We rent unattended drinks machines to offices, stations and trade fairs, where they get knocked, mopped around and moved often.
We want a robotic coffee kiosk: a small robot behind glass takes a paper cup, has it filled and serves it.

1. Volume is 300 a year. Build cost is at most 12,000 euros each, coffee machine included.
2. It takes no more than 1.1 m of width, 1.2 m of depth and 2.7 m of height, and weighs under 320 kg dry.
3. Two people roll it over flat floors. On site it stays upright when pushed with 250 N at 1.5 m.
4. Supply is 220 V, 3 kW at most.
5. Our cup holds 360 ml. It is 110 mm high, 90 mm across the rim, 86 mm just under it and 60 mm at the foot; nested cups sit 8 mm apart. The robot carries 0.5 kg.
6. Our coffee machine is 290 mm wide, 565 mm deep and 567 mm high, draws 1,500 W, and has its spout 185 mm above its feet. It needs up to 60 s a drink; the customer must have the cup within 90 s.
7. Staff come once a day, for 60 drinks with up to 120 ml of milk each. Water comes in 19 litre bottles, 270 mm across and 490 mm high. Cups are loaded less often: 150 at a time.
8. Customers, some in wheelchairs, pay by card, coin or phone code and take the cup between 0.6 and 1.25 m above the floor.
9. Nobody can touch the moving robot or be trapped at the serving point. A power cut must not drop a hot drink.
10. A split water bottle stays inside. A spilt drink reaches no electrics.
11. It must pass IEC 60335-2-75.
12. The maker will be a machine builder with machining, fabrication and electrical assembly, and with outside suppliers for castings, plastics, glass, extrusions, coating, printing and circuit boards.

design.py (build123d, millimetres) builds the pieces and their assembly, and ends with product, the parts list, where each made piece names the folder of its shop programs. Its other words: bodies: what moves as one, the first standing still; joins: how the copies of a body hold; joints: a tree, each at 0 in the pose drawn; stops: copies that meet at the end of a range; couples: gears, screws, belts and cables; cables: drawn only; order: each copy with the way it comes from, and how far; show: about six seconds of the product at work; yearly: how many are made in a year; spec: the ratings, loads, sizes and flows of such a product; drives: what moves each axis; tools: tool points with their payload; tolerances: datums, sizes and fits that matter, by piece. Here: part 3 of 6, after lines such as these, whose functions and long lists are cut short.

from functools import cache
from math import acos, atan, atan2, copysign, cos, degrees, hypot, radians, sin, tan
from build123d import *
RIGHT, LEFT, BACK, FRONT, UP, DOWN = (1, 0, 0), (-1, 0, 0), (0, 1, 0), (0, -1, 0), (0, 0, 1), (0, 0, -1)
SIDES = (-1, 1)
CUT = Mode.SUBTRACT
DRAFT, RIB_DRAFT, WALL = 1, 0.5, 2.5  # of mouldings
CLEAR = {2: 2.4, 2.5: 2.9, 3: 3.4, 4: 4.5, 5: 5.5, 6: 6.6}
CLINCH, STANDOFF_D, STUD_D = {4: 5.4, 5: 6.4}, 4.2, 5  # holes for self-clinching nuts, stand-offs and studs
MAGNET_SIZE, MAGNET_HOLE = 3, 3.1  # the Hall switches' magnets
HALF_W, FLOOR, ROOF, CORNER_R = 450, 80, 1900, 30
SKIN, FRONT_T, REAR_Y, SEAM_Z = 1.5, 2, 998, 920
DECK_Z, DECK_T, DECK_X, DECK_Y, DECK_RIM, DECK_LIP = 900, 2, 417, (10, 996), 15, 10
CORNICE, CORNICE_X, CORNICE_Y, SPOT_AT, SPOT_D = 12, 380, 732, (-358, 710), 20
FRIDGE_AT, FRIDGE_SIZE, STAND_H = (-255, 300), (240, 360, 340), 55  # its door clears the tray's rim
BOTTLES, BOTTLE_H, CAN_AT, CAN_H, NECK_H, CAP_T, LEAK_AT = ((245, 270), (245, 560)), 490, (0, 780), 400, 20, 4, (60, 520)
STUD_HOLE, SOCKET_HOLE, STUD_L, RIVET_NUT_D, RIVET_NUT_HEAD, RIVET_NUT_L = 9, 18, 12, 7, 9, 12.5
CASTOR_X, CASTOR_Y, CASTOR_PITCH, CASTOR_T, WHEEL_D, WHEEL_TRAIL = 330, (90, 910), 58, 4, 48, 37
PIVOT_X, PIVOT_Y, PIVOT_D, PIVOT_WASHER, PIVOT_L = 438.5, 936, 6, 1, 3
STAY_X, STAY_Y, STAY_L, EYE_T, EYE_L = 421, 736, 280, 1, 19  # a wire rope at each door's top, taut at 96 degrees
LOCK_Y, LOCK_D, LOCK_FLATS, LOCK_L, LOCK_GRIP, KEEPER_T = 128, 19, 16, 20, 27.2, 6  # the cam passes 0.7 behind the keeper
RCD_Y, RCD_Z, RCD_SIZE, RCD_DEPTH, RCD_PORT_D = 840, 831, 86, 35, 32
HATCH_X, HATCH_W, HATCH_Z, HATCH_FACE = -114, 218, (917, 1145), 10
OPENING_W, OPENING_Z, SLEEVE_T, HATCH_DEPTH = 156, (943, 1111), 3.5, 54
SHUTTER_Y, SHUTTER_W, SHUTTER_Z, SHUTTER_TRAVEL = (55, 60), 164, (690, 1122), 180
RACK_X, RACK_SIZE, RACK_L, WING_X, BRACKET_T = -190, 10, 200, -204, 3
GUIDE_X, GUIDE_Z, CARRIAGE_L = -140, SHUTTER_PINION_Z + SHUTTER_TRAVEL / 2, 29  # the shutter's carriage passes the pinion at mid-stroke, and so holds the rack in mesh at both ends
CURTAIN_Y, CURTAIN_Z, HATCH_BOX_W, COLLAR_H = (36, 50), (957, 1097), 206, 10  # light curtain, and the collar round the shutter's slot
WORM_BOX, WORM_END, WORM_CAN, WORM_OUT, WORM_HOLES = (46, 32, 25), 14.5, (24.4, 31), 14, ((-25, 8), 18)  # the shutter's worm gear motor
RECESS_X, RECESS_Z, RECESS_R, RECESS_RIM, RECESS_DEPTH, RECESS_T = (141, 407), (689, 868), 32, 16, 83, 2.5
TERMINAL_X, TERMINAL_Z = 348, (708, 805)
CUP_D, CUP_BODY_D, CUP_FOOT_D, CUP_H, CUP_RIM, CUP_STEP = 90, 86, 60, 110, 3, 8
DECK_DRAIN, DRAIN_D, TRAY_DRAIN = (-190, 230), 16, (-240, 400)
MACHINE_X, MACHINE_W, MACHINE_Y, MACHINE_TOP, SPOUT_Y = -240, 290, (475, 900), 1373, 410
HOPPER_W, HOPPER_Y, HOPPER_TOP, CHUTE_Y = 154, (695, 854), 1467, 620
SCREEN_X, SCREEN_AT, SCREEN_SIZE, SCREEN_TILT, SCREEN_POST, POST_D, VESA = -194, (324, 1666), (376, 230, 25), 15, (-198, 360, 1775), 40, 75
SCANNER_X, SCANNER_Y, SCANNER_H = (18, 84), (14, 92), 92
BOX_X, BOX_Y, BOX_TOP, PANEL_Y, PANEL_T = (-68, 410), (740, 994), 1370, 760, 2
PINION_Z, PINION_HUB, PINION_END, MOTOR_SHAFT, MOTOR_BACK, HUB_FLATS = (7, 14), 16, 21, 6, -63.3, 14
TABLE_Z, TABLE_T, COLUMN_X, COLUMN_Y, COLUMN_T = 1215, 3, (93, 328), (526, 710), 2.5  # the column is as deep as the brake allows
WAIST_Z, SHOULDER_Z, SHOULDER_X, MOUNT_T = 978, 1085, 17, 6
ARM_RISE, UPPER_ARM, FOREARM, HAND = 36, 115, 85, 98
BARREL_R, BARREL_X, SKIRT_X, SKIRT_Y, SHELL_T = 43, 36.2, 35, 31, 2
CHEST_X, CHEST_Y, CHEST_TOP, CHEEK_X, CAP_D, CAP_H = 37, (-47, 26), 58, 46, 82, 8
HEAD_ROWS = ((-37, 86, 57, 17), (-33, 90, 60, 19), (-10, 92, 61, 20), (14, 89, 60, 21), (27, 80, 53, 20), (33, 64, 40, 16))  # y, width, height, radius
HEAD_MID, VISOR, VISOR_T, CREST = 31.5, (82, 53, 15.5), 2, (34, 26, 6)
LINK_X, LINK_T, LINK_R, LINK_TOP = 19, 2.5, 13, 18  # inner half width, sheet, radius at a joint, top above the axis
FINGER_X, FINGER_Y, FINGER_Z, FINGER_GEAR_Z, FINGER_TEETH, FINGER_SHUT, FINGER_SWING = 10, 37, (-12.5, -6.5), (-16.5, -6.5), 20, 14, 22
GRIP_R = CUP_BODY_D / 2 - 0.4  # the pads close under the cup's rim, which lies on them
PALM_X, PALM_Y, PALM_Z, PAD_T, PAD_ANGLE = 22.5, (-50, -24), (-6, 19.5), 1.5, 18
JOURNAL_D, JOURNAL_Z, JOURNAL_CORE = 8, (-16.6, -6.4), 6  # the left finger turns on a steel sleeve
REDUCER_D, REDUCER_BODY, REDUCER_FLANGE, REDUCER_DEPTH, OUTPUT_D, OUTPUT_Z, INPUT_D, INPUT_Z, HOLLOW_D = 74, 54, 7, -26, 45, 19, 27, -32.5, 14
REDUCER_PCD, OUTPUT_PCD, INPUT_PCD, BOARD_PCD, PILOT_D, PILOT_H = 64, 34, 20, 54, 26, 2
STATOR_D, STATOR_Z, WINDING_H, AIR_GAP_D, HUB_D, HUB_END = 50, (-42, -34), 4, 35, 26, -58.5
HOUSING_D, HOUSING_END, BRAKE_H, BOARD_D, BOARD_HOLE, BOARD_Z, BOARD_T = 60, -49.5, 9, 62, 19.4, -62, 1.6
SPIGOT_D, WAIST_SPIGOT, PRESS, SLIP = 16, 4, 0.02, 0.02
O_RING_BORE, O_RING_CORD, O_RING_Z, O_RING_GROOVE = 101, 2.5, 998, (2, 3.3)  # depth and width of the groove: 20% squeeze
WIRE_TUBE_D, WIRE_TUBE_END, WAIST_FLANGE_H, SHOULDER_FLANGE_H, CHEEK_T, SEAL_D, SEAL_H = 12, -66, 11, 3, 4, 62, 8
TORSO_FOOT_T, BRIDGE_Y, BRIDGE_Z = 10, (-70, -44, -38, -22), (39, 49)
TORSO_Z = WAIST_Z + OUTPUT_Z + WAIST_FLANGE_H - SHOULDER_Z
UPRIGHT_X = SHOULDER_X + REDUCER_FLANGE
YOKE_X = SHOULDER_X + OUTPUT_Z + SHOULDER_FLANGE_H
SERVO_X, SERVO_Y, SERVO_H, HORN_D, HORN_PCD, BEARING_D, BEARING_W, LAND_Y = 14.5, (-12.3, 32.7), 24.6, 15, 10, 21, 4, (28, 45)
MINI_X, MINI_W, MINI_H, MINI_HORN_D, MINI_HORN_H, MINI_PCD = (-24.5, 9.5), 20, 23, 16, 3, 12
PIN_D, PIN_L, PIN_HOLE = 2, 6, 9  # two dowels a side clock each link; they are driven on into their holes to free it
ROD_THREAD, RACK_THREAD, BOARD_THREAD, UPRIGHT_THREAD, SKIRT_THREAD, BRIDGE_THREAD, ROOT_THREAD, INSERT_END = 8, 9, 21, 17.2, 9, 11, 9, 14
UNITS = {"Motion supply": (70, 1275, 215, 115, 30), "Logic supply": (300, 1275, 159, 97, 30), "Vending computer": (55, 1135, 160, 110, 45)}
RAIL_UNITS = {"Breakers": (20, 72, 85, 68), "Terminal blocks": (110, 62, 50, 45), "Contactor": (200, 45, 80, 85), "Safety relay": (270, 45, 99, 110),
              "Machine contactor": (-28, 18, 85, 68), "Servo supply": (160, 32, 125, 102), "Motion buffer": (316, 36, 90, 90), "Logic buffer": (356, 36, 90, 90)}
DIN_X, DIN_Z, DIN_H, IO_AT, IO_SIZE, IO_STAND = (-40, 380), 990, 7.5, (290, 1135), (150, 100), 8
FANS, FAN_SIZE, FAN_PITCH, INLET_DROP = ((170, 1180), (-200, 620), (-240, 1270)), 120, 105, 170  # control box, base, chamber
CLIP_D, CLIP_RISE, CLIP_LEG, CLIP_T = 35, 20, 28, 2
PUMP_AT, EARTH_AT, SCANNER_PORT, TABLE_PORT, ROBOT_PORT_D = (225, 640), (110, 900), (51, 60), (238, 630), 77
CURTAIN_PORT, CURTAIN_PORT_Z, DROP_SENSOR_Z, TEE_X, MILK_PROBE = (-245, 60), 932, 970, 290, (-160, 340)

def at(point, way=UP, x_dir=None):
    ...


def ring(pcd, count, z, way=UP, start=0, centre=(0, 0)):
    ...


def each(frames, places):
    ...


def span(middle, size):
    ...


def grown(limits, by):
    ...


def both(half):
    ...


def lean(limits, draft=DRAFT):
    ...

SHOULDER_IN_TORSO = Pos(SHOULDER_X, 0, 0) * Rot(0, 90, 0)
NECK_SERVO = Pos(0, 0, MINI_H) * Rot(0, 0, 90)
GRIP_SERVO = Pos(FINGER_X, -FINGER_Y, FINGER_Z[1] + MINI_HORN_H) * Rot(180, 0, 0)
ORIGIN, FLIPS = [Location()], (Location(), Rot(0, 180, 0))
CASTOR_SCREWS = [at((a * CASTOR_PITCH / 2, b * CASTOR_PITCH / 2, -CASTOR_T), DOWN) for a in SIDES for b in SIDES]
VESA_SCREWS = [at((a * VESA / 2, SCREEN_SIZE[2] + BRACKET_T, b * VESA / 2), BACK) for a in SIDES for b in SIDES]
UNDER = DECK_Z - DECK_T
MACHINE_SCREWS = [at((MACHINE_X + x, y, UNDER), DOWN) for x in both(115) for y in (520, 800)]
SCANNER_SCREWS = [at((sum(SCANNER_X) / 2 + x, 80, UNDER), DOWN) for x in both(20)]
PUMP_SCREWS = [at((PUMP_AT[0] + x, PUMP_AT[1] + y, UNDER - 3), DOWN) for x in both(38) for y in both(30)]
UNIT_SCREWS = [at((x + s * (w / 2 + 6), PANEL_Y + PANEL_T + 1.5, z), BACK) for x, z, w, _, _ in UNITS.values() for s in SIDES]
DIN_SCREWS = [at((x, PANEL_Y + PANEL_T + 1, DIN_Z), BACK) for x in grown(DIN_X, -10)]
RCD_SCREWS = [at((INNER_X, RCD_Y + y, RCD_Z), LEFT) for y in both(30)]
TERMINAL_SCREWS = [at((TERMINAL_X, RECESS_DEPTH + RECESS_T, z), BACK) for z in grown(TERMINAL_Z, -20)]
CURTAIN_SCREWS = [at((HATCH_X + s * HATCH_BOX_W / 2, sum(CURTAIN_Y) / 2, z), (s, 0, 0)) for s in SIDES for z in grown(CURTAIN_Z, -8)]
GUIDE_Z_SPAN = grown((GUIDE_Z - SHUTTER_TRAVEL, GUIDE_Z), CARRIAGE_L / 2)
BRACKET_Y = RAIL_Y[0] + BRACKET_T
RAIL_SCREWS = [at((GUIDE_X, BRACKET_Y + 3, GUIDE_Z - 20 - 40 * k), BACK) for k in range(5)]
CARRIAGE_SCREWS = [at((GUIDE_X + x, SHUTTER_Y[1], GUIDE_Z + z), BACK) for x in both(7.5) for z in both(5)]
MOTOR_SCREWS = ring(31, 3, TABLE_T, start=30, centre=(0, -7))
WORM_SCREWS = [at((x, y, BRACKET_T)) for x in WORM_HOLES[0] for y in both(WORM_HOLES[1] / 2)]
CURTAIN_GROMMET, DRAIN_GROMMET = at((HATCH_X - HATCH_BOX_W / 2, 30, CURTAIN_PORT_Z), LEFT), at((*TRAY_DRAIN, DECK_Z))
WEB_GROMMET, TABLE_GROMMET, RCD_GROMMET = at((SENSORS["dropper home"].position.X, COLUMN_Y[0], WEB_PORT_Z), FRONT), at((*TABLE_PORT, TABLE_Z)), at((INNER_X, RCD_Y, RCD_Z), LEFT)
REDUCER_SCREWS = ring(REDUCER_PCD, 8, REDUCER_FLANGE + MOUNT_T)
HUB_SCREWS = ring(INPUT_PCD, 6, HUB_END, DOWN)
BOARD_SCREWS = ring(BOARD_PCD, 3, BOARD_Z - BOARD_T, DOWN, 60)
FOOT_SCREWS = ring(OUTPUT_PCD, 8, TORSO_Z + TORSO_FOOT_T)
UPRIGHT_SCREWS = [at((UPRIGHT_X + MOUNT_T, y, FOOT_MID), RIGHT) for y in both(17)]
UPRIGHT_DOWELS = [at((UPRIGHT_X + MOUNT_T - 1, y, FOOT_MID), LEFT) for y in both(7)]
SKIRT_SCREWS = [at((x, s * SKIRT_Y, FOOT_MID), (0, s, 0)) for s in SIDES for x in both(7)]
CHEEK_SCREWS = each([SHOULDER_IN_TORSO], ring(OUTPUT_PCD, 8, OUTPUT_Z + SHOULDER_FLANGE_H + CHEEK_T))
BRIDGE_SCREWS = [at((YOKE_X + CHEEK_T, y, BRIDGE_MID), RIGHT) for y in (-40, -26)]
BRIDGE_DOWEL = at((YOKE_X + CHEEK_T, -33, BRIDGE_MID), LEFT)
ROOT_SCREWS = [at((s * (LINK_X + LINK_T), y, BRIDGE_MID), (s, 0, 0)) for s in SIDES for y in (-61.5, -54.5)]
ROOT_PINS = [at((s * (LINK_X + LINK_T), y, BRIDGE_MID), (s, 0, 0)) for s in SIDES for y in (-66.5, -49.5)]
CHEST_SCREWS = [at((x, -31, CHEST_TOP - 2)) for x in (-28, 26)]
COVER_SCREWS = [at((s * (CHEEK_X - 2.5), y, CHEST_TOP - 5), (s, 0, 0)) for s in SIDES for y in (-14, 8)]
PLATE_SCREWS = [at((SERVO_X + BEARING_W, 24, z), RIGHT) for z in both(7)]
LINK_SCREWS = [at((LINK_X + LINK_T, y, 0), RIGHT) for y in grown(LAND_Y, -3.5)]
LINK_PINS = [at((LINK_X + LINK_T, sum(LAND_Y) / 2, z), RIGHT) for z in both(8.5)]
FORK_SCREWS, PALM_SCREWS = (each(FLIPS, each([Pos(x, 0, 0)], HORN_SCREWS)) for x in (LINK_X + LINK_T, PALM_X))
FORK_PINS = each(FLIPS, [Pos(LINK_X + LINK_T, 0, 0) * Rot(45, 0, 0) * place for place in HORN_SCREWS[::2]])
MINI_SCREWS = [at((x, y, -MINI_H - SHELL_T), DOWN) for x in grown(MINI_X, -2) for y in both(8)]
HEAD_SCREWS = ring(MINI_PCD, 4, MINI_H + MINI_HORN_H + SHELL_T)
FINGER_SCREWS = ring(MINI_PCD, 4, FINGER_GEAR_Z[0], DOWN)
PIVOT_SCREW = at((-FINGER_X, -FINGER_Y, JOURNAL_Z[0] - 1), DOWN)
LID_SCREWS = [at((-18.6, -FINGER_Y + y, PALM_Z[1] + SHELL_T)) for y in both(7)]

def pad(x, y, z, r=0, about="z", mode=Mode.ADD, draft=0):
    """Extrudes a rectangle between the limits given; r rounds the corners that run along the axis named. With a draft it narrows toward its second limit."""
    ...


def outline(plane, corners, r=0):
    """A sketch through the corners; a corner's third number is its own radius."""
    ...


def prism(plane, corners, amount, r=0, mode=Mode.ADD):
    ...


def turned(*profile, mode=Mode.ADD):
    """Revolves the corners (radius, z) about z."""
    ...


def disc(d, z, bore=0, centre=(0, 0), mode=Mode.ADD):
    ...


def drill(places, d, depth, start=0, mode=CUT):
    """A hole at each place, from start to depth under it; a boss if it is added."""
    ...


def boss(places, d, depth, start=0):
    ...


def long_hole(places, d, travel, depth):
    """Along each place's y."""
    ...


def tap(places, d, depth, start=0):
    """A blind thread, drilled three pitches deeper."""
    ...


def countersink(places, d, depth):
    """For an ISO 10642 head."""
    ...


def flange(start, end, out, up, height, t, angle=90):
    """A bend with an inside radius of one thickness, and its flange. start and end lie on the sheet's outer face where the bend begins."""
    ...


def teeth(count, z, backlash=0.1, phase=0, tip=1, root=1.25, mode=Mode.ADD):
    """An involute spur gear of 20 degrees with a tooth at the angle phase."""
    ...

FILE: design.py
def make_rotor_hub():
    r, cup, bore = HUB_D / 2 - 0.015, INPUT_D / 2 + 0.01, HOLLOW_D / 2
    with BuildPart() as hub:
        turned((bore, INPUT_Z), (cup, INPUT_Z), (cup, INPUT_Z + 2.6), (cup + 0.4, INPUT_Z + 3), (16, INPUT_Z + 3), (16, STATOR_Z[1]), (r, STATOR_Z[1]),
               (r, HUB_END + 0.3), (r - 0.3, HUB_END), (bore, HUB_END))
        drill(HUB_SCREWS, 3.2, INPUT_Z - HUB_END)
    return hub.part


def make_output_flange(height, spigot, lead=(0.8, 0.8)):
    """Its pilot centres it on the reducer, its spigot centres the link, and the wire tube is bonded into its bore."""
    r, top, bore, pilot, low = OUTPUT_D / 2, OUTPUT_Z + height, WIRE_TUBE_D / 2 + 0.05, (PILOT_D - SLIP) / 2, OUTPUT_Z - PILOT_H + 0.2
    with BuildPart() as plate:
        turned((10, low), (pilot - 0.4, low), (pilot, low + 0.4), (pilot, OUTPUT_Z), (r, OUTPUT_Z), (r, top - lead[1]), (r - lead[0], top), (SPIGOT_D / 2, top), (SPIGOT_D / 2, top + spigot - 0.4),
               (SPIGOT_D / 2 - 0.4, top + spigot), (bore, top + spigot), (bore, OUTPUT_Z + 1.5), (10, OUTPUT_Z + 1.5))
        drill(ring(OUTPUT_PCD, 8, top), CLEAR[3], height)
    return plate.part


def make_wire_tube(height):
    """Stands out of the spigot, so that the leads touch no metal. Its far end runs in a bush in the rotor's hub."""
    with BuildPart() as tube:
        disc(WIRE_TUBE_D, (WIRE_TUBE_END, OUTPUT_Z + height + 0.5), WIRE_TUBE_D - 2)
    return tube.part


def make_driver_board():
    with BuildPart() as board:
        disc(BOARD_D, (0, BOARD_T), BOARD_HOLE)
        drill(ring(BOARD_PCD, 3, BOARD_T, start=60), 2.7, BOARD_T)
    return board.part


# Robot: torso
def make_torso_foot():
    with BuildPart() as foot:
        pad(both(UPRIGHT_X), both(SKIRT_Y - SHELL_T), (TORSO_Z, TORSO_Z + TORSO_FOOT_T), 2)
        drill([at((0, 0, TORSO_Z + TORSO_FOOT_T))], SPIGOT_D + SLIP, TORSO_FOOT_T)
        drill(FOOT_SCREWS, CLEAR[3], TORSO_FOOT_T)
        tap(UPRIGHT_SCREWS, 4, UPRIGHT_THREAD, MOUNT_T)
        drill(UPRIGHT_DOWELS, 3 - PRESS, 0, -11.5)
        tap(SKIRT_SCREWS, 3, SKIRT_THREAD, SHELL_T)
    return foot.part


def make_torso_upright():
    with BuildPart() as upright:
        with BuildSketch(Plane.YZ.offset(UPRIGHT_X)) as face:
            Circle(REDUCER_D / 2 + 0.5)
            Rectangle(48, -TORSO_Z, align=(Align.CENTER, Align.MAX))
            fillet(face.vertices().filter_by_position(Axis.Y, -40, -20), 8)
            Circle(REDUCER_BODY / 2 + 0.01, mode=CUT)
        extrude(amount=MOUNT_T)
        drill(each([SHOULDER_IN_TORSO], REDUCER_SCREWS), CLEAR[3], MOUNT_T)
        countersink(UPRIGHT_SCREWS, 4, MOUNT_T)
        drill(UPRIGHT_DOWELS, 3 + SLIP, 1, -MOUNT_T)
    return upright.part


def torso_room(wall, bottom, length):
    """The barrel and the front half of the skirt, less a wall."""
    x, y = SKIRT_X - wall, wall - SKIRT_Y
    with BuildPart() as room:
        drill([at((length, 0, 0), RIGHT)], 2 * (BARREL_R - wall), 2 * length, mode=Mode.ADD)
        prism(Plane.XY.offset(bottom), [(-x, 0), (lean((0, y)) - x, y, 8 - wall), (x - lean((0, y)), y, 8 - wall), (x, 0)], -20 - bottom)
    return room.part


def make_torso_shell():
    """Front and rear half are alike."""
    bottom, slope = TORSO_Z - 1, tan(radians(RIB_DRAFT + 0.1))
    with BuildPart() as shell:
        add(torso_room(0, bottom, BARREL_X))
        add(torso_room(SHELL_T, bottom, BARREL_X), mode=CUT)
        split(bisect_by=Plane.XZ.offset(0.1))
        for origin, way in (((BARREL_X, 0, 0), (-1, slope, 0)), ((-BARREL_X, 0, 0), (1, slope, 0)), ((0, 0, bottom), (0, slope, 1))):  # draft on the open rims
            split(bisect_by=Plane(origin=origin, z_dir=way))
        drill(SKIRT_SCREWS[:2], CLEAR[3], SHELL_T)
    return shell.part


# Robot: upper arm, chest and head
def make_shoulder_cheek():
    with BuildPart() as cheek:
        drill([at((YOKE_X + CHEEK_T, 0, 0), RIGHT)], 48, CHEEK_T, mode=Mode.ADD)
        prism(Plane.YZ.offset(YOKE_X), [(-22, -8), (14, 18), (-22, BRIDGE_Z[1] + 1, 3), (BRIDGE_Y[1] - 0.5, BRIDGE_Z[1] + 1, 3), (BRIDGE_Y[1] - 0.5, BRIDGE_Z[0] - 2, 3)], CHEEK_T)
        drill([at((YOKE_X + CHEEK_T, 0, 0), RIGHT)], SPIGOT_D + SLIP, CHEEK_T)
        drill(CHEEK_SCREWS, CLEAR[3], CHEEK_T)
        countersink(BRIDGE_SCREWS, 3, CHEEK_T)
        drill([BRIDGE_DOWEL], 3 + SLIP, 0, -CHEEK_T)
    return cheek.part


def bridge_plan():
    tip, ear, root, rear = BRIDGE_Y
    return [(-LINK_X, tip, 2), (LINK_X, tip, 2), (LINK_X, root + 3, 3.2), (LINK_X + 7, root + 3, 3.2), (LINK_X + 7, ear), (YOKE_X, ear), (YOKE_X, rear),
            (-34, rear, 2), (-34, root + 3, 2), (-LINK_X, root + 3, 3.2)]


def make_arm_bridge():
    with BuildPart() as bridge:
        prism(Plane.XY.offset(BRIDGE_Z[0]), bridge_plan(), BRIDGE_Z[1] - BRIDGE_Z[0])
        tap(BRIDGE_SCREWS, 3, BRIDGE_THREAD, CHEEK_T)
        drill([BRIDGE_DOWEL], 3 - PRESS, 0, -CHEEK_T - 6.5)
        tap(ROOT_SCREWS, 3, ROOT_THREAD, LINK_T)
        drill(ROOT_PINS, PIN_D - PRESS, PIN_HOLE)
        drill(CHEST_SCREWS, 3, 20)
    return bridge.part


def link_channel(start, length, root):
    """An inverted channel from y = start to the next joint, with sides cut back so that the next link can fold under."""
    nose, bend, flat = 18 - length, LINK_TOP - 2 * LINK_T, LINK_X - LINK_T
    pad(both(flat), (nose, start), (LINK_TOP - LINK_T, LINK_TOP))
    for s in SIDES:
        flange((s * flat, nose, LINK_TOP), (s * flat, start, LINK_TOP), (s, 0, 0), DOWN, 0, LINK_T)
        prism(Plane.YZ.offset(LINK_X if s > 0 else -LINK_X - LINK_T), [(nose, bend), (nose, 5, 3), (nose + 16, -LINK_R, 3), *root, (start, bend)], LINK_T)
    sides = [Pos(0, -length, 0) * flip for flip in FLIPS]
    drill(each(sides, LINK_SCREWS), CLEAR[3], LINK_T)
    drill(each(sides, LINK_PINS), PIN_D + SLIP, LINK_T)


def make_upper_arm():
    start = BRIDGE_Y[2] - 1
    with BuildPart() as arm:
        link_channel(start, UPPER_ARM, [(start, -LINK_R, 3)])
        drill(each([Pos(0, 0, -ARM_RISE)], ROOT_SCREWS), CLEAR[3], LINK_T)
        drill(each([Pos(0, 0, -ARM_RISE)], ROOT_PINS), PIN_D + SLIP, LINK_T)
    return arm.part


def make_forearm():
    with BuildPart() as arm:
        link_channel(-4, FOREARM, [(0, -LINK_R), (0, 0), (-4, 0)])
        boss(each(FLIPS, [at((LINK_X + LINK_T, 0, 0), RIGHT)]), 2 * LINK_R, LINK_T)
        drill(FORK_SCREWS, CLEAR[2], LINK_T)
        drill(FORK_PINS, PIN_D + SLIP, LINK_T)
    return arm.part


def make_bearing_plate():
    with BuildPart() as plate:
        with BuildSketch(Plane.YZ.offset(SERVO_X)):
            Circle(LINK_R)
            Rectangle(LAND_Y[1], 2 * LINK_R, align=(Align.MIN, Align.CENTER))
            Circle((BEARING_D - PRESS) / 2, mode=CUT)
        extrude(amount=BEARING_W)
        pad((SERVO_X, LINK_X), LAND_Y, both(LINK_R))  # the land on which the link is screwed
        countersink(PLATE_SCREWS, 3, BEARING_W)
        drill(LINK_SCREWS, 3, 8)
        drill(LINK_PINS, PIN_D - PRESS, PIN_HOLE)
    return plate.part


def make_chest():
    """Slides over the upper arm from the front."""
    (front, rear), top, wall, low = CHEST_Y, CHEST_TOP, SHELL_T, 19
    with BuildPart() as chest:
        prism(Plane.YZ.offset(-CHEST_X), [(front, low, 2), (rear, low), (rear, top, 8), (front, top, 5)], 2 * CHEST_X)
        prism(Plane.YZ.offset(wall - CHEST_X), [(front + wall, low - 1), (rear + 1, low - 1), (rear + 1, top - 10), (rear - wall, top - 10), (rear - wall, top - wall, 6), (front + wall, top - wall, 3)], 2 * (CHEST_X - wall), mode=CUT)
        boss(CHEST_SCREWS, 9, top - wall - BRIDGE_Z[1])
        boss(COVER_SCREWS, 7.5, 18, CHEEK_X - 2.5 - CHEST_X)
        drill([at((CHEST_X, 0, 0), RIGHT)], 2 * BARREL_R + 2, 2 * CHEST_X)
        pad(both(CHEST_X), (0, rear), (0, BRIDGE_Z[1] + 0.3), mode=CUT)
        pad((CHEST_X - wall, CHEST_X), (front + wall, 0), (BRIDGE_Z[0] - 0.5, BRIDGE_Z[1] + 0.3), mode=CUT)
        pad(both(LINK_X + LINK_T + 2), (front, front + 5), (ARM_RISE - LINK_R - 0.6, ARM_RISE + LINK_TOP + 0.4), mode=CUT)
        drill(CHEST_SCREWS, CLEAR[3], 8)
        drill(CHEST_SCREWS, 6.4, 0, -2)
        drill(COVER_SCREWS, 2.3, 17)
        drill(each([Pos(0, 0, top) * NECK_SERVO], MINI_SCREWS), CLEAR[2], wall)
        drill([at((x, -6, top)) for x in both(16)], 7, wall)  # the leads of the head
    return chest.part


def make_cheek_cover(side):
    wall, depth = 1.6, CHEEK_X - CHEST_X
    screws = [p for p in COVER_SCREWS if p.position.X > 0]
    with BuildPart() as cover:
        for inset, mode in ((0, Mode.ADD), (wall, CUT)):
            with BuildSketch(Plane.YZ.offset(CHEST_X)):
                with BuildLine():
                    for centre, r in (((0, 0), BARREL_R), ((CHEST_Y[0] + 5, CHEST_TOP - 6), 6), ((CHEST_Y[1] - 14, CHEST_TOP - 14), 14)):
                        CenterArc(centre, r - inset, 0, 360)
                make_hull()
            extrude(amount=depth - inset, mode=mode)
        boss(screws, 8, depth - 2.5, -2.5)
        drill(screws, CLEAR[3], depth)
        drill(screws, 6, 0, -2.5)
        drill([at((CHEEK_X, 0, 0), RIGHT)], 74.4, wall)
        if side < 0:
            mirror(about=Plane.YZ, mode=Mode.REPLACE)
    return cover.part


def make_shoulder_cap():
    r = CAP_D / 2
    with BuildPart() as cap:
        with BuildSketch(Plane.XZ):
            with BuildLine():
                Polyline((r - 0.05, 1.5), (r, 0), (37, 0), (37, -1.6), (35.4, -1.6), (35.2, 2.5))
                ThreePointArc((35.2, 2.5), (34.2, 4.7), (32, 5.6))
                Polyline((32, 5.6), (0, CAP_H - 1.8), (0, CAP_H), (32, CAP_H - 0.6))
                ThreePointArc((32, CAP_H - 0.6), (37.5, 5.6), (r - 0.05, 1.5))
            make_face()
        revolve(axis=Axis.Z)
    return cap.part


def head_body(wall):
    """The head's skin, or with a wall the room inside it."""
    last = len(HEAD_ROWS) - 1
    sections = []
    for k, (y, w, h, r) in enumerate(HEAD_ROWS):
        with BuildSketch(Plane.XZ.offset(-y - wall * (2 * (k == 0) + (k == 1) * 2 - (k >= last - 1)))) as section:
            with Locations((0, HEAD_MID)):
                RectangleRounded(w - 2 * wall, h - 2 * wall, r - wall)
        sections.append(section.sketch)
    return sections


CREST_Z, WELL_D, BARB, BARB_DEPTH = HEAD_MID + HEAD_ROWS[2][2] / 2 - 1, 18, 0.6, 9


def make_head():
    (w, h, r), face, horn, top = VISOR, HEAD_ROWS[0][0], MINI_H + MINI_HORN_H, CREST_Z + 1
    with BuildPart() as head:
        loft(head_body(0))
        loft(head_body(SHELL_T), mode=CUT)
        pad(both(w / 2 + 0.3), (face, face + 1.5), span(HEAD_MID, h + 0.6), r + 0.3, "y", CUT)
        pad(both(w / 2 - 2), (face, face + 6), span(HEAD_MID, h - 4), r - 2, "y", CUT)
        disc(55, (-2, 8), mode=CUT)  # the servo stands in here
        disc(WELL_D + 5, (horn, top - 1))
        disc(WELL_D, (horn + SHELL_T, top + 2), mode=CUT)
        well, z = WELL_D / 2, CREST_Z - BARB_DEPTH  # the groove for the crest's barb
        turned((0, z + 1.6), (well, z + 1.6), (well + BARB + 0.3, z + 0.5), (well + BARB + 0.3, z - 2.5), (0, z - 2.5), mode=CUT)
        pad(both(CREST[0] / 2 + 0.2), span(-4, CREST[1] + 0.4), (top - 1, top + 3), 10.2, mode=CUT)
        drill(HEAD_SCREWS, CLEAR[2], SHELL_T)
    return head.part


def make_crest():
    """Snaps in over the screws that hold the head. Its barbs are ramps both ways, so it pulls off with about 35 N."""
    seat, r, z = CREST_Z, WELL_D / 2, CREST_Z - BARB_DEPTH
    with BuildPart() as crest:
        pad(both(CREST[0] / 2), span(-4, CREST[1]), (seat, seat + CREST[2]), 10)
        fillet(crest.faces().sort_by(Axis.Z)[-1].edges(), 3.5)
        turned((r - 1.4, seat), (r - 0.2, seat), (r - 0.2, z + 1.6), (r + BARB, z + 0.6), (r + BARB, z), (r - 0.4, z - 2), (r - 1.4, z - 2))
        for x, y in ((r + 1, 2.5), (2.5, r + 1)):  # four legs
            pad(both(x), both(y), (z - 2, seat), mode=CUT)
    return crest.part


def make_visor():
    w, h, r = VISOR
    with BuildPart() as visor:
        pad(both(w / 2), span(HEAD_ROWS[0][0] + 0.5, VISOR_T), span(HEAD_MID, h), r, "y")
    return visor.part


# Robot: hand
def make_palm():
    servo = (FINGER_X + MINI_X[0] - 0.2, FINGER_X + MINI_X[1] + 0.2)
    with BuildPart() as palm:
        pad(both(PALM_X), PALM_Y, PALM_Z, 2)
        for s in SIDES:  # the fork
            pad((s * LINK_X, s * PALM_X), (PALM_Y[1] - 3, 0), (PALM_Z[0], LINK_R))
        boss(each(FLIPS, [at((PALM_X, 0, 0), RIGHT)]), 2 * LINK_R, PALM_X - LINK_X)
        pad(servo, span(-FINGER_Y, MINI_W + 0.4), (FINGER_Z[1] + MINI_HORN_H, PALM_Z[1]), mode=CUT)
        drill([GRIP_SERVO], MINI_HORN_D + 1, 0, -MINI_HORN_H)
        disc(14, (JOURNAL_Z[1], PALM_Z[0]), centre=(-FINGER_X, -FINGER_Y))  # the left finger's thrust face
        disc(JOURNAL_CORE, (JOURNAL_Z[0] + 0.4, JOURNAL_Z[1]), centre=(-FINGER_X, -FINGER_Y))
        drill([PIVOT_SCREW], 2.3, 15)
        drill(LID_SCREWS, 1.8, 11)
        drill(PALM_SCREWS, CLEAR[2], PALM_X - LINK_X)
        drill(FORK_PINS, PIN_D + 0.1, LINK_T, LINK_X + LINK_T - PALM_X)  # epoxy takes up the play round the dowels
        pad(both(3), (PALM_Y[1] - 4, PALM_Y[1]), (PALM_Z[1] - 6, PALM_Z[1]), mode=CUT)  # the servo's lead
    return palm.part


def make_palm_lid():
    with BuildPart() as lid:
        pad(both(PALM_X), PALM_Y, (PALM_Z[1], PALM_Z[1] + SHELL_T), 2)
        chamfer(lid.faces().sort_by(Axis.Z)[-1].edges(), 0.6)
        drill(LID_SCREWS + each([GRIP_SERVO], MINI_SCREWS[2:]), CLEAR[2], SHELL_T)
    return lid.part


GRIP_CENTRE = (-FINGER_X, FINGER_Y - HAND)  # the cup's centre, from the right finger's pivot


def jaw(radii, angles):
    """An arc about the cup, as high as a finger."""
    plane = Plane(origin=(*GRIP_CENTRE, 0), x_dir=Vector(RIGHT).rotate(Axis.Z, angles[0]), z_dir=Vector(FRONT).rotate(Axis.Z, angles[0]))
    revolve(outline(plane, [(radii[0], FINGER_Z[0]), (radii[1], FINGER_Z[0]), (radii[1], FINGER_Z[1]), (radii[0], FINGER_Z[1])]), Axis((*GRIP_CENTRE, 0), UP), angles[1] - angles[0])


def make_finger(side):
    """The right finger sits on the servo's horn, and its teeth turn the left one."""
    with BuildPart() as finger:
        teeth(FINGER_TEETH, FINGER_GEAR_Z, 0.15, 0 if side > 0 else 180 / FINGER_TEETH)
        jaw((GRIP_R + PAD_T, GRIP_R + PAD_T + 6), (-20, 66))
        prism(Plane.XY.offset(FINGER_Z[0]), [(-1, -7), (5.5, -19), (13, -21.5), (24, -27.5), (10.5, -4), (7, 0)], FINGER_Z[1] - FINGER_Z[0])
        if side > 0:
            drill(FINGER_SCREWS, CLEAR[2], FINGER_GEAR_Z[1] - FINGER_GEAR_Z[0])
        else:
            disc(JOURNAL_D, FINGER_GEAR_Z, mode=CUT)
            mirror(about=Plane.YZ, mode=Mode.REPLACE)
    return finger.part


def make_finger_sleeve():
    with BuildPart() as sleeve:
        disc(JOURNAL_D - 0.05, JOURNAL_Z, JOURNAL_CORE + 0.4)
    return sleeve.part


def make_finger_pad():
    with BuildPart() as rubber:
        jaw((GRIP_R, GRIP_R + PAD_T), both(PAD_ANGLE))
    return rubber.part


# Bought: the robot's units
def make_reducer_housing():
    with BuildPart() as case:
        disc(REDUCER_BODY, (REDUCER_DEPTH, OUTPUT_Z - 1))
        chamfer(case.edges().filter_by(GeomType.CIRCLE), 0.8)
        disc(REDUCER_D, (0, REDUCER_FLANGE))
        drill(REDUCER_SCREWS, 3.5, MOUNT_T + REDUCER_FLANGE)
        disc(OUTPUT_D + 0.9, (2, OUTPUT_Z), mode=CUT)
        disc(18.9, (REDUCER_DEPTH, 2), mode=CUT)
    return case.part


def make_reducer_output():
    with BuildPart() as output:
        disc(OUTPUT_D, (2.3, OUTPUT_Z), 18.9)
        disc(PILOT_D, (OUTPUT_Z - PILOT_H, OUTPUT_Z), mode=CUT)
        drill(ring(OUTPUT_PCD, 8, OUTPUT_Z), 3, 4.5)
    return output.part


def make_reducer_input():
    with BuildPart() as shaft:
        disc(18, (INPUT_Z, OUTPUT_Z + 1), HOLLOW_D)
        disc(INPUT_D, (INPUT_Z, REDUCER_DEPTH - 0.4), HOLLOW_D)
        drill(ring(INPUT_PCD, 6, INPUT_Z, DOWN), 3, 4.5)
    return shaft.part


def make_motor_stator():
    with BuildPart() as stator:
        disc(STATOR_D, STATOR_Z, AIR_GAP_D)
        disc(STATOR_D - 3.2, grown(STATOR_Z, WINDING_H), AIR_GAP_D + 1)
    return stator.part


def make_ring(d, z, bore):
    """A plain ring: rotor, magnet ring, bearing ring, spacer or washer."""
    with BuildPart() as part:
        disc(d, z, bore)
    return part.part


def make_brake_body():
    with BuildPart() as brake:
        disc(HOUSING_D, (HOUSING_END - BRAKE_H, HOUSING_END), 34)
        disc(HOUSING_D, (HOUSING_END - 3.5, HOUSING_END - 3), HOUSING_D - 1, mode=CUT)
        drill(BOARD_SCREWS, CLEAR[2.5], 15)
    return brake.part


def make_lip_seal():
    r, lip = SEAL_D / 2, OUTPUT_D / 2
    with BuildPart() as seal:
        turned((r, 0), (r, SEAL_H), (lip + 1, SEAL_H), (lip + 1, 5), (lip, 3), (lip + 1, 1.5), (lip + 3, 1.5), (lip + 3, SEAL_H - 2), (r - 2, SEAL_H - 2), (r - 2, 0))
    return seal.part


def make_servo_case():
    with BuildPart() as case:
        pad(both(SERVO_X), SERVO_Y, both(SERVO_H / 2))
        fillet(case.edges().filter_by(Axis.X).group_by(Axis.Y)[0], 9)
        drill([at((SERVO_X, 0, 0), RIGHT)], HORN_D + 0.2, 2 * SERVO_X)
        drill(each(FLIPS, [at((SERVO_X, 0, 0), RIGHT)]), 19, 0.3)
        drill(each(FLIPS, PLATE_SCREWS), 3, BEARING_W + 5)
    return case.part


def make_servo_output():
    with BuildPart() as output:
        boss([at((LINK_X, 0, 0), RIGHT)], HORN_D - 2 * SLIP, 2 * LINK_X)
        drill(FORK_SCREWS, 2, LINK_T + 6.5)
        drill(FORK_PINS, PIN_D + SLIP, PIN_HOLE)  # the dowels are set with retaining compound, so that no press loads the servo's gears
    return output.part


def make_mini_case():
    with BuildPart() as case:
        pad(MINI_X, both(MINI_W / 2), (-MINI_H, 0), 2)
        disc(MINI_HORN_D + 0.2, (-3, 0), mode=CUT)
        drill(MINI_SCREWS, 2, SHELL_T + 5)
    return case.part


def make_mini_horn():
    with BuildPart() as horn:
        disc(MINI_HORN_D, (-2.9, MINI_HORN_H))
        drill(ring(MINI_PCD, 4, MINI_HORN_H), 2, 5)
    return horn.part

def make_gear_motor():
    with BuildPart() as motor:
        disc(37, (-26.5, 0), centre=(0, -7))
        disc(34.5, (MOTOR_BACK + 6, -26.5), centre=(0, -7))
        disc(13, (MOTOR_BACK, MOTOR_BACK + 6), centre=(0, -7))
        disc(12, (0, 6))
        disc(6.1, (-6, 6), mode=CUT)
        drill(MOTOR_SCREWS, 3, TABLE_T + 5)
    return motor.part


def make_worm_motor():
    (length, width, height), (can, can_l) = WORM_BOX, WORM_CAN
    back = at((WORM_END - length - can_l, 0, -height / 2), LEFT)
    with BuildPart() as motor:
        pad((WORM_END - length, WORM_END), both(width / 2), (-height, 0), 3)
        boss([back], can, can_l)
        boss([back], 10, 0, -8)  # bearing and tags
        disc(10, (0, 0.8))
        disc(MOTOR_SHAFT + 0.1, (-6, 0.8), mode=CUT)
        drill(WORM_SCREWS, 3, BRACKET_T + 5)
    return motor.part


def make_motor_shaft(end=PINION_END, flat=12):
    with BuildPart() as shaft:
        disc(MOTOR_SHAFT, (-5.9, end))
        pad(both(3), (2.5, 3), (end - flat, end), mode=CUT)
    return shaft.part


def make_guide_rail():
    with BuildPart() as rail:
        pad(span(GUIDE_X, 9), (BRACKET_Y, BRACKET_Y + 6.5), grown(GUIDE_Z_SPAN, -0.5))
        for s in SIDES:  # ball tracks
            pad(span(GUIDE_X + s * 4.5, 1.6), (BRACKET_Y + 3.5, BRACKET_Y + 5.2), GUIDE_Z_SPAN, mode=CUT)
        drill(RAIL_SCREWS, 3.5, 3)
        drill(RAIL_SCREWS, 6, 0, -3.5)
    return rail.part


def make_carriage():
    with BuildPart() as carriage:
        pad(span(GUIDE_X, 20), (BRACKET_Y + 2, SHUTTER_Y[0]), span(GUIDE_Z, CARRIAGE_L))
        pad(span(GUIDE_X, 9.1), (BRACKET_Y, BRACKET_Y + 6.55), span(GUIDE_Z, CARRIAGE_L), mode=CUT)
        for s in SIDES:
            pad(span(GUIDE_X + s * 4.3, 1.1), (BRACKET_Y + 3.55, BRACKET_Y + 5.15), span(GUIDE_Z, CARRIAGE_L))
        drill(CARRIAGE_SCREWS, 3, 8.5)
    return carriage.part


def make_sensor():
    with BuildPart() as sensor:
        disc(8, (-30, 0))
        disc(6, (-34, -30))
    return sensor.part


# Bought: the cabinet's units
def make_block(x, y, z, r=0, about="z"):
    """A plain block: display, light panel, switch or stack."""
    with BuildPart() as block:
        pad(x, y, z, r, about)
    return block.part


def make_castor_body():
    axle = WHEEL_D / 2 - FLOOR
    with BuildPart() as body:
        pad(both(36.5), both(36.5), (-CASTOR_T, 0), 6)
        disc(54, (-15, -CASTOR_T))
        prism(Plane.XZ.offset(-19), [(-31, -15, 4), (30, -15, 8), (WHEEL_TRAIL + 20, axle - 12, 13), (16, axle - 12, 8), (14, -24), (-31, -24, 3)], 38)
        pad((13.5, 70), both(13), (-FLOOR, -26), mode=CUT)
        drill([at((WHEEL_TRAIL, 19, axle), BACK)], 8, 38)
        disc(12, (-44, -24), centre=(-11, 0))  # levelling screw and its thumb wheel
        with BuildSketch(Plane.XY.offset(-37)):
            with Locations((-11, 0)):
                RegularPolygon(21, 12)
        extrude(amount=8)
        disc(44, (-65, -43), centre=(-11, 0))
        drill(CASTOR_SCREWS, 7, CASTOR_T)
    return body.part


def make_castor_wheel():
    axle = [at((WHEEL_TRAIL, 12, WHEEL_D / 2 - FLOOR), BACK)]
    with BuildPart() as wheel:
        boss(axle, WHEEL_D, 24)
        fillet(wheel.edges().filter_by(GeomType.CIRCLE), 4)
        boss(axle, 8, 31, -7)
    return wheel.part


def make_lock_barrel():
    with BuildPart() as barrel:
        turned((6.6, -LOCK_L), (LOCK_D / 2, -LOCK_L), (LOCK_D / 2, 0), (11.5, 0), (11.5, 1), (10, 2.5), (6.6, 2.5))
        for s in SIDES:
            pad(both(LOCK_D / 2), (s * LOCK_FLATS / 2, s * LOCK_D / 2), (-LOCK_L, 0), mode=CUT)
    return barrel.part


def make_lock_plug():
    with BuildPart() as plug:
        disc(13, (-LOCK_L - 0.2, 2.5))
        pad((-8, 12), both(8), (-LOCK_L - 2.2, -LOCK_L - 0.2), 3)
        pad((10, 12), both(5), (-LOCK_GRIP, -LOCK_L - 2.2))
        pad((10, 35), both(8), (-LOCK_GRIP - 2, -LOCK_GRIP), 3)
        extrude(hexagon(8, -LOCK_L - 2.2), amount=-3.5)
        pad(both(1.1), both(3.6), (-14, 2.5), mode=CUT)
    return plug.part


def make_key():
    with BuildPart() as key:
        pad(both(1.1), both(3.6), (-14, 5))
        pad(both(1.1), both(11), (3, 17), 6, "x")
    return key.part


def make_nut(flats, bore, z):
    with BuildPart() as nut:
        with BuildSketch(Plane.XY.offset(z[0])):
            RegularPolygon(flats / 2, 6, major_radius=False)
            Circle(bore / 2, mode=CUT)
        extrude(amount=z[1] - z[0])
    return nut.part


def make_flange_nut():
    with BuildPart() as nut:
        turned((0, 0), (5.9, 0), (5.9, 1), (4, 1.8), (0, 1.8))
        extrude(hexagon(8, 0), amount=5)
        disc(5, (0, 5), mode=CUT)
    return nut.part


def make_clinch_nut(d, body):
    with BuildPart() as nut:
        turned((d / 2, -0.9), (CLINCH[d] / 2, -0.9), (CLINCH[d] / 2, 0), (body / 2, 0), (body / 2, 2), (d / 2, 2))
    return nut.part


def make_clinch_stud():
    with BuildPart() as stud:
        turned((0, 0), (STUD_D / 2, 0), (STUD_D / 2, STUD_L - 0.6), (STUD_D / 2 - 0.6, STUD_L), (0, STUD_L))
    return stud.part


def make_magnet():
    with BuildPart() as magnet:
        disc(MAGNET_SIZE, (0, MAGNET_SIZE))
        chamfer(magnet.edges().filter_by(GeomType.CIRCLE), 0.15)
    return magnet.part


def make_o_ring():
    with BuildPart() as seal:
        Torus((O_RING_BORE + O_RING_CORD) / 2, O_RING_CORD / 2)
    return seal.part


def make_cable_clip():
    """About its screw; the loop hangs beside it."""
    loop = [at((-CLIP_LEG, 7.5, CLIP_RISE - CLIP_T), BACK)]
    with BuildPart() as clip:
        boss(loop, 2 * CLIP_RISE - 0.2, 15)
        pad((-CLIP_LEG, 7.5), both(7.5), (-CLIP_T, 0))
        drill(loop, CLIP_D, 15)
        drill(ORIGIN, CLEAR[5], CLIP_T)
    return clip.part


def make_rivet_nut():
    # Setting folds its neck to a collar behind the tube's wall; it is drawn as bought
    r, head, end = RIVET_NUT_D / 2, RIVET_NUT_HEAD / 2, -RIVET_NUT_L
    with BuildPart() as nut:
        turned((2.8, 0), (head, 0), (r, r - head), (r, end + 0.4), (r - 0.4, end), (2.5, end), (2.5, end + 5.5), (2.8, end + 5.5))
    return nut.part


def make_pivot_screw():
    with BuildPart() as pin:
        turned((0, 4.5), (5, 4.5), (5, 0), (PIVOT_D / 2, 0), (PIVOT_D / 2, -PIVOT_L), (2.5, -PIVOT_L), (2.5, -PIVOT_L - 7), (0, -PIVOT_L - 7))
        extrude(hexagon(3, 4.5), amount=-2.5, mode=CUT)
    return pin.part


def make_weld_stud():
    with BuildPart() as stud:
        turned((0, 0), (3.25, 0), (3.25, 1), (2.5, 1), (2.5, STUD_L), (0, STUD_L))
    return stud.part


def make_eye():
    """A ring terminal, or the end of a wire rope."""
    with BuildPart() as eye:
        disc(10, (0, EYE_T), 5.3)
        pad((4, 9), both(2), (0, EYE_T))
        boss([at((EYE_L, 0, 2.7), RIGHT)], 5.2, 11)
    return eye.part


def make_grommet(hole, groove):
    r, lip = hole / 2, hole / 16
    with BuildPart() as grommet:
        turned((r - 2.5, 2), (r + 1.5, 2), (r + 3, 0), (r, 0), (r, -groove), (r + lip, -groove), (r, -groove - 2), (r - 2.5, -groove - 2))
    return grommet.part


def make_rcd():
    with BuildPart() as switch:
        pad((HALF_W, HALF_W + RCD_DEPTH), span(RCD_Y, RCD_SIZE), span(RCD_Z, RCD_SIZE), 4, "x")
        pad((HALF_W + RCD_DEPTH - 6, HALF_W + RCD_DEPTH), span(RCD_Y + 14, 38), span(RCD_Z - 3, 36), mode=CUT)
        pad((HALF_W + 20, HALF_W + RCD_DEPTH), span(RCD_Y + 14, 18), span(RCD_Z + 2, 8))
        drill([RCD_GROMMET], RCD_PORT_D + 8, SKIN + 3)
        drill(RCD_SCREWS, 4, INSERT_END)
    return switch.part


def make_machine_body():
    x, (front, rear), foot = span(MACHINE_X, MACHINE_W), MACHINE_Y, DECK_Z + 8
    with BuildPart() as body:
        prism(Plane.YZ.offset(x[0]), [(335, foot), (rear, foot), (rear, MACHINE_TOP, 8), (420, MACHINE_TOP), (418, 1396, 3), (398, 1396, 3), (382, 1228, 4), (front, 1202), (front, 925), (335, 925, 3)], MACHINE_W)
        pad(span(MACHINE_X, 77), (SPOUT_Y - 25, front), (1099, 1222), 10)  # spout
        boss([at((MACHINE_X + dx, SPOUT_Y, 1099)) for dx in both(10)], 12, 14)
        pad(grown(x, -4), (front - 14, front), (983, 1015))  # shelf for small cups, folded up
        pad(x, (front, front + 2), span(1130, 3), mode=CUT)  # seam of the door
        for side in grown(x, -12):  # seams of the side panels
            pad(span(side, 3), (front, front + 2), (1015, 1200), mode=CUT)
        pad(span(MACHINE_X, 77), (SPOUT_Y - 25, SPOUT_Y - 23), span(1117, 3), mode=CUT)  # seam of the spout's nose
        pad(grown(x, -22), (front, front + 4), (927, 983), mode=CUT)  # sunk panel under the shelf
        for side in grown(x, -8):  # the shelf's brackets
            pad(span(side, 8), (front - 18, front), (973, 1021), 3, "x")
        boss([DRAIN_GROMMET], 10, 22, -8)  # outlet in the floor of the drip tray
        with BuildSketch(Plane.XY.offset(925)):  # grille of the drip tray
            with Locations((MACHINE_X, 398)):
                with GridLocations(14, 0, 19, 1):
                    SlotOverall(100, 5, rotation=90)
        extrude(amount=-3, mode=CUT)
        pad((x[1] - 1, x[1]), (603, 684), (foot, MACHINE_TOP), mode=CUT)
        drill([at((MACHINE_X, CHUTE_Y, foot), DOWN)], 100, 120)  # grounds chute
        boss(MACHINE_SCREWS, 30, 12, DECK_T)
        drill(MACHINE_SCREWS, 5, 14)
    return body.part


def make_machine_screen():
    lean = degrees(atan((398 - 382) / (1396 - 1228)))
    with BuildPart() as glass:
        with BuildSketch(Plane(origin=(MACHINE_X, 390, 1312), x_dir=RIGHT, z_dir=Vector(FRONT).rotate(Axis.X, -lean))):
            RectangleRounded(MACHINE_W - 8, 156, 3)
        extrude(amount=2)
    return glass.part


def make_hopper():
    with BuildPart() as hopper:
        pad(span(MACHINE_X, HOPPER_W), HOPPER_Y, (MACHINE_TOP, HOPPER_TOP - 6), 6)
        pad(span(MACHINE_X, HOPPER_W - 6), grown(HOPPER_Y, -3), (MACHINE_TOP + 3, HOPPER_TOP), 3, mode=CUT)
    return hopper.part


def make_screen():
    w, h, depth = SCREEN_SIZE
    with BuildPart() as screen:
        pad(both(w / 2), (0, 12), both(h / 2), 3, "y")
        pad(both(w / 2 - 30), (12, depth), both(h / 2 - 25), 10, "y")
        pad(both(w / 2 - 16), (0, 0.6), both(h / 2 - 18), mode=CUT)
        drill(VESA_SCREWS, 4, 10)
    return screen.part


def make_scanner():
    with BuildPart() as scanner:
        pad(SCANNER_X, SCANNER_Y, (DECK_Z, DECK_Z + SCANNER_H), 3)
        pad(grown(SCANNER_X, -5), (SCANNER_Y[0], SCANNER_Y[0] + 2), (DECK_Z + 20, DECK_Z + SCANNER_H - 5), 2, "y", CUT)
        pad((SCANNER_X[1], SCANNER_X[1] + 3), (62, SCANNER_Y[1] - 3), (DECK_Z + 58, DECK_Z + SCANNER_H))
        drill(SCANNER_SCREWS, 4, INSERT_END)
    return scanner.part


def make_terminal():
    low, high = TERMINAL_Z
    with BuildPart() as terminal:
        prism(Plane.YZ.offset(TERMINAL_X - 25), [(RECESS_DEPTH, low), (-14, low, 2), (-14, low + 14, 2), (8, low + 18), (31, high - 18), (31, high, 2), (RECESS_DEPTH, high)], 50)
        pad(span(TERMINAL_X, 42), (-10, 4), (low + 8, low + 20), mode=CUT)
        pad(span(TERMINAL_X, 42), (31, 32), (high - 16, high - 3), 2, "y", CUT)  # display
        for z in (low + 28, low + 60):  # coin and card slot
            pad(span(TERMINAL_X, 40), (0, 40), span(z, 3), mode=CUT)
        drill(TERMINAL_SCREWS, 4, INSERT_END)
    return terminal.part


def make_unit(name):
    """A cased unit with a mounting ear at each end and its terminals along the lower edge."""
    x, z, w, h, depth = UNITS[name]
    y = PANEL_Y + PANEL_T
    with BuildPart() as unit:
        pad(span(x, w), (y, y + depth), span(z, h), 2, "y")
        pad(span(x, w + 24), (y, y + 1.5), span(z, 20), 3, "y")
        pad(span(x, w * 0.6), (y + 14, y + depth), (z - h / 2, z - h / 2 + 14), mode=CUT)
        drill([p for p in UNIT_SCREWS if abs(p.position.X - x) < w and p.position.Z == z], CLEAR[4], 2)
    return unit.part


def make_din_rail():  # top-hat rail 35 x 7.5
    y, z = PANEL_Y + PANEL_T, DIN_Z
    with BuildPart() as rail:
        pad(DIN_X, (y, y + DIN_H), span(z, 27))
        pad(DIN_X, (y + DIN_H - 1, y + DIN_H), span(z, 35))
        pad(DIN_X, (y + 1, y + DIN_H), span(z, 25), mode=CUT)
        drill(DIN_SCREWS, CLEAR[4], 1)
    return rail.part


def make_rail_unit(name):
    x, w, h, depth = RAIL_UNITS[name]
    y = PANEL_Y + PANEL_T + DIN_H
    with BuildPart() as unit:
        pad(span(x, w), (y - 4, y + depth * 0.65), span(DIN_Z, h))
        pad(span(x, w), (y, y + depth), span(DIN_Z, 45))
        pad(span(x, w), (y - 1, y), span(DIN_Z, 35), mode=CUT)
        pad(span(x, w), (y - 4, y), span(DIN_Z, 33.8), mode=CUT)
    return unit.part


def make_fan():
    with BuildPart() as fan:
        pad(both(FAN_SIZE / 2), both(FAN_SIZE / 2), (-32, 0), 6)
        disc(FAN_SIZE - 5, (-32, -5), 42, mode=CUT)
        with BuildSketch():
            with PolarLocations(39, 7):
                Circle(16)
        extrude(amount=-5, mode=CUT)
        with GridLocations(FAN_PITCH, FAN_PITCH, 2, 2):
            Hole(2, INSERT_END)
    return fan.part


def make_stop_button():
    with BuildPart() as button:
        turned((0, -50), (10.5, -50), (10.5, -14), (11, -14), (11, 0), (14.5, 0), (14.5, 12), (9, 12), (9, 17), (20, 17), (20, 23), (14, 28), (0, 29))
    return button.part


def make_gland():
    with BuildPart() as gland:
        extrude(hexagon(24, 0), amount=6)
        turned((0, -10), (10, -10), (10, 0), (11, 6), (11, 20), (8, 25), (0, 25))
        disc(11, (-10, 25), mode=CUT)
    return gland.part


HOSE_D, PUMP_INLET = 6.35, at((PUMP_AT[0] + 48, PUMP_AT[1] - 50, UNDER - 45), RIGHT)
VALVE_L, CHECK_VALVES = 40, [at((TEE_X, PUMP_INLET.position.Y + s * 18, PUMP_INLET.position.Z), (0, s, 0)) for s in SIDES]


def make_hose_tee():
    x, y, z = PUMP_INLET.position
    with BuildPart() as tee:
        boss([at((TEE_X, y + 18, z), BACK)], 12, 36)
        boss([at((TEE_X, y, z), RIGHT)], HOSE_D, TEE_X - x + 12)
        drill(CHECK_VALVES, HOSE_D, 12)
    return tee.part


def make_check_valve():
    """Lets water through to the tee only, so that one bottle can't siphon out through the other's hose."""
    with BuildPart() as valve:
        disc(15, (0, VALVE_L))
        disc(HOSE_D, (-12, 0))
    return valve.part


def make_float_switch(neck, stem):
    """A cap that lies on a neck, with a way for the hoses beside the float's stem."""
    with BuildPart() as probe:
        disc(neck + 16, (0, CAP_T))
        disc(neck - 1, (-10, 0))
        disc(8, (-stem, CAP_T + 6), centre=(-10, 0))
        disc(20, (3 - stem, 23 - stem), centre=(-10, 0))
        long_hole([at((9, 0, CAP_T))], 12, 14, CAP_T + 10)
    return probe.part


def make_deck_drain():
    r = DRAIN_D / 2
    with BuildPart() as drain:
        turned((4, 0), (r + 1.5, 0), (r, -1.5), (r, -12), (5, -12), (5, -28), (4, -28))
    return drain.part


def make_spot():
    with BuildPart() as spot:
        turned((0, -3), (SPOT_D / 2, -3), (SPOT_D / 2 + 4, 0), (SPOT_D / 2, 0), (SPOT_D / 2, 14), (0, 14))
    return spot.part


def make_curtain(side):
    with BuildPart() as bar:
        pad([HATCH_X + side * x for x in (OPENING_W / 2 + SLEEVE_T, HATCH_BOX_W / 2 - SKIN)], CURTAIN_Y, CURTAIN_Z, 1)
        drill(CURTAIN_SCREWS, 3, 8)
    return bar.part


def make_pump():
    x, y = PUMP_AT
    with BuildPart() as pump:
        pad(span(x, 92), span(y, 76), (UNDER - 3, UNDER), 6)
        pad(span(x, 60), (y - 75, y - 25), (UNDER - 66, UNDER - 2), 10, "y")
        boss([at((x, y + 85, UNDER - 30), BACK)], 56, 112)
        boss([at((x + 48, y - 50, UNDER - 45), RIGHT)], 14, 96)
        drill(PUMP_SCREWS, CLEAR[4], 3)
        drill([PUMP_INLET], HOSE_D, 12)
    return pump.part


def make_bottle():
    with BuildPart() as bottle:
        turned((0, 0), (125, 0), (135, 12), (135, 370), (28, 440), (28, BOTTLE_H), (22, BOTTLE_H), (22, 437), (133, 368), (133, 13), (124, 2), (0, 2))
    return bottle.part


def make_can(w, length, h, mouth):
    with BuildPart() as can:
        pad(both(w / 2), both(length / 2), (0, h), 25)
        pad(both(w / 2 - 2), both(length / 2 - 2), (2, h - 2 * bool(mouth)), 23, mode=CUT)
        if mouth:
            disc(mouth + 6, (h - 2, h + NECK_H))
            disc(mouth, (h - 2, h + NECK_H), mode=CUT)
    return can.part


def make_refrigerator():
    depth, width, height = FRIDGE_SIZE
    with BuildPart() as fridge:
        pad(both(depth / 2), both(width / 2), (0, height), 12)
        pad((-80, -77), both(width / 2), (0, height), mode=CUT)
        pad((-80, -77), both(width / 2 - 8), (8, height - 8))
    return fridge.part


def make_cups(count):
    """Nested paper cups; one alone is open."""
    r, rim, foot = CUP_BODY_D / 2, CUP_D / 2, CUP_FOOT_D / 2
    rims = [c for z in (CUP_H + CUP_STEP * k for k in range(count)) for c in ((r, z - CUP_RIM), (rim, z - CUP_RIM), (rim, z), (r, z))]
    top = rims[-1][1]
    with BuildPart() as cups:
        turned((0, 0), (foot, 0), *rims, (r - 0.8, top), (foot - 0.6, top - CUP_H + 1), (0, top - CUP_H + 1))
    return cups.part


# Bought: screws
def hexagon(flats, z):
    with BuildSketch(Plane.XY.offset(z)) as face:
        RegularPolygon(flats / 2, 6, major_radius=False)
    return face.sketch


STANDARDS = {"Cap screw": "ISO4762", "Button screw": "ISO7380", "Countersunk screw": "ISO10642", "Pan screw": "ISO7045", "Tapping screw": "TAPPING", "Set screw": "ISO4026"}
CAP_HEADS, KEYS = {2.5: 4.5, 3: 5.5, 5: 8.5, 6: 10}, {2.5: 2, 3: 2.5, 5: 4, 6: 5}


@cache
def make_screw(name):
    kind, size = name.rsplit(" ", 1)
    d, length = map(float, size.lstrip("M").split("x"))
    r = d / 2
    head, socket = {"Cap screw": ([(r, 0), (CAP_HEADS.get(d, 0) / 2, 0), (CAP_HEADS.get(d, 0) / 2, 0.9 * d), (CAP_HEADS.get(d, 0) / 2 - 0.1 * d, d)], KEYS.get(d)),
                    "Button screw": ([(r, 0), (0.95 * d, 0), (0.95 * d, 0.08 * d), (0.72 * d, 0.38 * d), (0.4 * d, 0.55 * d)], {3: 2, 4: 2.5, 5: 3}.get(d)),
                    "Countersunk screw": ([(r, -0.62 * d), (1.12 * d, 0)], {3: 2, 4: 2.5}.get(d)),
                    "Pan screw": ([(r, 0), (d, 0), (d, 0.35 * d), (0.6 * d, 0.8 * d)], 0),
                    "Tapping screw": ([(r, 0), (0.95 * d, 0), (0.95 * d, 0.45 * d), (0.62 * d, 0.83 * d)], 0),
                    "Set screw": ([(r, 0)], 1.5)}[kind]
    tip, top = ((0.1 * d, -length), (r, 0.8 * d - length)) if kind == "Tapping screw" else ((0.38 * d, -length), (r, 0.12 * d - length)), head[-1][1]
    with BuildPart() as screw:
        turned((0, -length), *tip, *head, (0, top))
        if socket:
            extrude(hexagon(socket, top), amount=-0.45 * d, mode=CUT)
        else:
            for sizes in ((0.45 * d, 0.1 * d), (0.1 * d, 0.45 * d)):
                pad(*map(both, sizes), (top - 0.45 * d, top), mode=CUT)
    return screw.part
